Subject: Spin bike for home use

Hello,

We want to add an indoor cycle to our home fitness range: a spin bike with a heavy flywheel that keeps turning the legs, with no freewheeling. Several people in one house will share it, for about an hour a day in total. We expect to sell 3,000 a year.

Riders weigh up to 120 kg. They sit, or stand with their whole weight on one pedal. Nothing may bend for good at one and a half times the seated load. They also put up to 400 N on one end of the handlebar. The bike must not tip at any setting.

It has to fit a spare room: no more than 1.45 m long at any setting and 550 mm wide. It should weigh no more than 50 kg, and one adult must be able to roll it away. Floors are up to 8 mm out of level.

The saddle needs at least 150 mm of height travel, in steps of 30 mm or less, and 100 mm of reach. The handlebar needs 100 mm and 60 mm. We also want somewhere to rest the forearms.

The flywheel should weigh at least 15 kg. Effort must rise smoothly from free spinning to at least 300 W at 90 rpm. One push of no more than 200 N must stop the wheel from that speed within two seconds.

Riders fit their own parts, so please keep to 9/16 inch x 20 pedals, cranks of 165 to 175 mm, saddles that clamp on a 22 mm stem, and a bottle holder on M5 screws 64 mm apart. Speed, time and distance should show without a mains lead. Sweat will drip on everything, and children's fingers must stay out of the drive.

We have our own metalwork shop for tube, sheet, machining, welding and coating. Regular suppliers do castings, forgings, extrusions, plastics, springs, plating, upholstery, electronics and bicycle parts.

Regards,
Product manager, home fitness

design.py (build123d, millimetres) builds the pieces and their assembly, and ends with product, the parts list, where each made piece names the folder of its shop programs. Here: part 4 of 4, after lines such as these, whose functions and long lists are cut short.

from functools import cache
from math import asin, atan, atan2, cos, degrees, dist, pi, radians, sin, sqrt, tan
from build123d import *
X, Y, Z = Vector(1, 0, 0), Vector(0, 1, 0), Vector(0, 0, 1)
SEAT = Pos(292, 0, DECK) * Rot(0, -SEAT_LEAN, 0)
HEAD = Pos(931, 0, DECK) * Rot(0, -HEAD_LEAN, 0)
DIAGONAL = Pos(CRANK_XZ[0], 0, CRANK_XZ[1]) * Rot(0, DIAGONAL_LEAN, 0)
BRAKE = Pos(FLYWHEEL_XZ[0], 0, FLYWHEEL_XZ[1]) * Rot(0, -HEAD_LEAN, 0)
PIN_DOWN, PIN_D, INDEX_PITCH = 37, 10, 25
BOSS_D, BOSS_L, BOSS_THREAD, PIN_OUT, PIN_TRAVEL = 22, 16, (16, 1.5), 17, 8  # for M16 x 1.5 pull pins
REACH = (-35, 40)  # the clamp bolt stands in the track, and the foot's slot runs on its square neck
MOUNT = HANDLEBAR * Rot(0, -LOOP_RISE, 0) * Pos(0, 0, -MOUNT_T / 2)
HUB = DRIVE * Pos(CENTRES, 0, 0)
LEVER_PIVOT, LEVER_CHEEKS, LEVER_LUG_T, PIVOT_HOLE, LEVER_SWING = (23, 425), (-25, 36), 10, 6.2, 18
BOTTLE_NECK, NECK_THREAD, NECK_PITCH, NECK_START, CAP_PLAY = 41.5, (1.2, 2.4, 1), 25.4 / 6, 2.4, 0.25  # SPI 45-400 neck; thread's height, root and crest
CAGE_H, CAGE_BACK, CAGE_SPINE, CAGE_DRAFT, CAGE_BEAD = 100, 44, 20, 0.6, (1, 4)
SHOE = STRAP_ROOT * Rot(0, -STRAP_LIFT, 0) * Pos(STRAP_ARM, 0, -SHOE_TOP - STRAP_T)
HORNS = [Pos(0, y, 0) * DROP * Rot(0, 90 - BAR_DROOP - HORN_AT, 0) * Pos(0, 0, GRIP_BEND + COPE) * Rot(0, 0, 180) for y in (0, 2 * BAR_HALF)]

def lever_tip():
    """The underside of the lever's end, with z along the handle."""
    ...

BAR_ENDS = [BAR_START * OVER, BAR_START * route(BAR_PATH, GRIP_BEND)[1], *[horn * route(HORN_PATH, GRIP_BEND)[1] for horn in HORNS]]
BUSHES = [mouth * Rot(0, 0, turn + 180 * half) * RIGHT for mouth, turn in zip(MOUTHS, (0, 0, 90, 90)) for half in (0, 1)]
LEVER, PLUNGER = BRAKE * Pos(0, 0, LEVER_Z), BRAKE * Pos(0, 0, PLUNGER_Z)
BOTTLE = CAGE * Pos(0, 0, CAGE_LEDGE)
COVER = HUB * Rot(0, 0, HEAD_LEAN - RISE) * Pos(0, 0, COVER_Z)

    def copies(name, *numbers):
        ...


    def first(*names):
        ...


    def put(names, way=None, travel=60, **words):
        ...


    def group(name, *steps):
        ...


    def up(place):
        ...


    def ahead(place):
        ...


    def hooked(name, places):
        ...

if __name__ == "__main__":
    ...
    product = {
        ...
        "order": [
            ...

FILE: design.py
            *[step for bar, n, way, lugs in (("Rear bar", 1, -X, []), ("Front bar", 3, X, [put(copies("Wheel lug", 1, 3), X), put(copies("Wheel lug", 2, 4), X)])) for step in (
                group(bar, put(f"{bar}-1"), put(copies("Crush sleeve", n, n + 1), Z), *lugs, put(f"Tube plug-{n}", -Y), put(f"Tube plug-{n + 1}", Y),
                      *[put(copies(name, n, n + 1), -Z) for name in ("Foot nut", "Thin nut", "Levelling foot")]),
                put(f"@{bar}", way, 90))],
            put(copies("Carriage bolt", 1, 2, 3, 4), -Z), *[put(copies(name, 1, 2, 3, 4), Z, 20) for name in ("Washer", "Base spring washer", "Dome nut")],
            put(copies("Transport wheel", 1, 2), X), put(copies("Wheel bolt", 1, 2), Y), put(copies("Wheel nut", 1, 2), -Y, 20),
            put("Shell circlip-1", Y), put("Shell circlip-2", -Y),
            put(first("Crank bearing inner", "Crank bearing outer"), -Y),
            put("Sensor-1", -Y), put("Short screw-4", -Y), put("Grommet-1", Y), put("P-clip-1", Y), put("Short screw-5", Y),
            put("Inner guard-1", -Y), put(copies("Short screw", 1, 2, 3), -Y),
            group("crankset", put("Crank axle-1"), put("Axle flange-1", -Y)),
            # A sleeve backs the right inner ring while the axle is pressed in; the left bearing is then pressed by both rings at once
            put("@crankset", -Y, 130), put(["Crank bearing inner-2", "Crank bearing outer-2"], Y), put("Wave washer-1", Y), put("Axle circlip-1", Y),
            group("chainwheel", put("Chainwheel-1"), put("Magnet-1", Y)), put("@chainwheel", -Y), put(copies("Chainwheel screw", 1, 2, 3, 4), -Y),
            group("rod", put("Brake rod-1"), *[put(copy, -up(BRAKE), 30) for copy in ("Washer-5", *first("Pressure spring", "Brake plunger", "Plunger screw"))]),
            put("Brake spring-1", up(BRAKE), 150), put("Brake nut-1", up(BRAKE), 30), put("@rod", -up(BRAKE), 200),
            group("lever", put("Brake lever-1"), put("Lever grip-1", up(LEVER * lever_tip()), 80)), put("@lever", up(BRAKE), 40),
            put("Pivot bolt-1", -Y), put("Lock nut-3", Y), put("Brake knob-1", up(BRAKE), 20),
            group("shoe", put("Brake shoe-1"), put("Brake pad-1", -up(SHOE)), put("Brake strap-1", up(SHOE)), put("Shoe plate-1", up(SHOE)), put(copies("Shoe screw", 1, 2), up(SHOE))),
            put("@shoe", ahead(DIAGONAL), 30), put(copies("Strap spring washer", 1, 2), ahead(DIAGONAL), 30), put(copies("Button screw", 3, 4), ahead(DIAGONAL), 30),
            group("flywheel", put("Hub-1"), put("Flywheel-1", Y), put(first("Hub bearing inner", "Hub bearing outer"), -Y), put("Bearing spacer-1", Y, 80),
                  put(["Hub bearing inner-2", "Hub bearing outer-2"], Y), put("Sprocket-1", -Y), put("Lock ring-1", -Y), put("Cover spacer-1", -Y)),
            put("@flywheel", ahead(HUB), 400), put("Sprocket cover-1", ahead(COVER), 130),
            put("Axle spacer-2", -X, 120), put("Axle spacer-1", path=[-ahead(HUB) * 60, -Y * 60]), put(copies("Tensioner", 1, 2), -ahead(HUB), 25), put("Flywheel axle-1", -Y, 160),
            put("Chain-1", in_place="wound"),  # it is fed round both wheels and closed by its joining link
            *[put(f"Lock nut-{n}", path=[ahead(HUB) * 8.2, way * 30]) for n, way in ((1, -Y), (2, Y))],
            *[put(f"{name}-{n}", way, 30) for name in ("Axle washer", "Axle nut") for n, way in ((1, -Y), (2, Y))],
            put("Outer guard-1", -Y, 70), put(copies("Long screw", 1, 2, 3, 4), Y), put(copies("Guard screw", 1, 2), -Y),
            *[step for n, side, way in ((1, "Right", -Y), (2, "Left", Y)) for step in (
                put(f"{side} shroud-1", way, 90), put(f"Long screw-{n + 4}", way), put(f"{side} crank-1", way), *[put(f"Crank {name}-{n}", way) for name in ("washer", "bolt", "cap")],
                put([f"{side} spindle-1", *[f"{name}-{n}" for name in ("Pedal", "Toe cage", "Toe strap", "Buckle")]], way))],
            put(copies("Long screw", 7, 8), Y), *hooked("Guide bush", BUSHES[:4]),
            group("seat post", put("Slider housing-1"), put("Slider boss-1", -Z), put("Seat post-1", -Z), *hooked("Slider bush", BUSHES[4:]), put("Clamp pad-1", path=[Z * 10, -X * 60])),
            put("@seat post", up(SEAT), 230), put(first("Pull pin body", "Pull knob"), ahead(SEAT)),
            group("slider", put("Slider-1"), put("Saddle stem-1", X)), put("@slider", X, 270), put("Short screw-6", Y), put("Slider knob-1", -Z, 30), put(first("Saddle", "Saddle clamp"), Z),
            group("bar post", put("Bar track-1"), put("Bar post-1", -Z)), put("@bar post", up(HEAD), 200), put(["Pull pin body-2", "Pull knob-2"], ahead(HEAD)),
            group("handlebar", put("Bar foot-1"), put(copies("Bar cheek", 1, 2), Z), put(copies("Bar rib", 1, 2), Z), put("Main bar-1", Z), put("Monitor mount-1", ahead(MOUNT)),
                  put("Centre loop-1", X), put(copies("Horn", 1, 2), up(HORNS[0])), put(copies("Rest post", 1, 2), Z), put(copies("Elbow rest", 1, 2), Z),
                  *[put(f"Bar plug-{n}", up(end)) for n, end in enumerate(BAR_ENDS, 1)], put("Bar dip-1", in_place="poured"), put(copies("Elbow pad", 1, 2), Z),
                  put(first("Monitor", "Monitor bezel"), up(MOUNT)), put(copies("Monitor screw", 1, 2), -up(MOUNT), 15), put("Bar bolt-1", path=[-X * (REACH[1] - 5), Z * 80])),
            put("@handlebar", Z), group("bar knob", put("Bar knob-1"), put("Knob spacer-1", Z), put("Washer-6", Z), put("Disc springs-1", Z)), put("@bar knob", -Z, 30),
            put("Bottle cage-1", -Y), put(copies("Button screw", 1, 2), -Y, 20),
            group("bottle", put("Bottle-1"), put(first("Bottle cap", "Cap liner"), up(BOTTLE), 20, lead=NECK_PITCH, at=BOTTLE.position)), put("@bottle", path=[up(BOTTLE) * (CAGE_H + 5), -Y * 80]),
        ],
        "show": [
            {"move": {"crank": 720, "right pedal": 720, "left pedal": 720}, "seconds": 3, "steady": True},
            {"move": {"lever": LEVER_SWING}, "seconds": 0.6}, {"move": {"lever": 0}, "seconds": 0.4},
            {"move": {"seat lock": 360, "bar lock": 360, "seat pin": PIN_TRAVEL, "bar pin": PIN_TRAVEL}, "seconds": 0.5},
            {"move": {"seat height": 4 * INDEX_PITCH, "bar height": 2 * INDEX_PITCH}, "seconds": 1.2},
            {"move": {"seat lock": 0, "bar lock": 0, "seat pin": 0, "bar pin": 0}, "seconds": 0.5},
        ],
        "seat": "Saddle-1",
        "carries": [{"on": ["Saddle-1"], "newtons": 1200}],
        "spec": {
            "size": [1145, 486, 1003], "grams": 45000, "volts": 3,
            "loads": [*[{"on": copy, "newtons": newtons, "way": -Z} for copy, newtons in (("Pedal-1", 1200), ("Pedal-2", 1200), ("Main bar-1", 400), ("Horn-1", 400), ("Elbow pad-1", 300))],
                      {"joint": "lever", "newtons": 250}, {"joint": "crank", "newton_metres": 204}],
            "work": [{"drive": "lever", "by": "hand", "out": "brake nut", "travel": 9, "newtons": 400}],
        },
    }
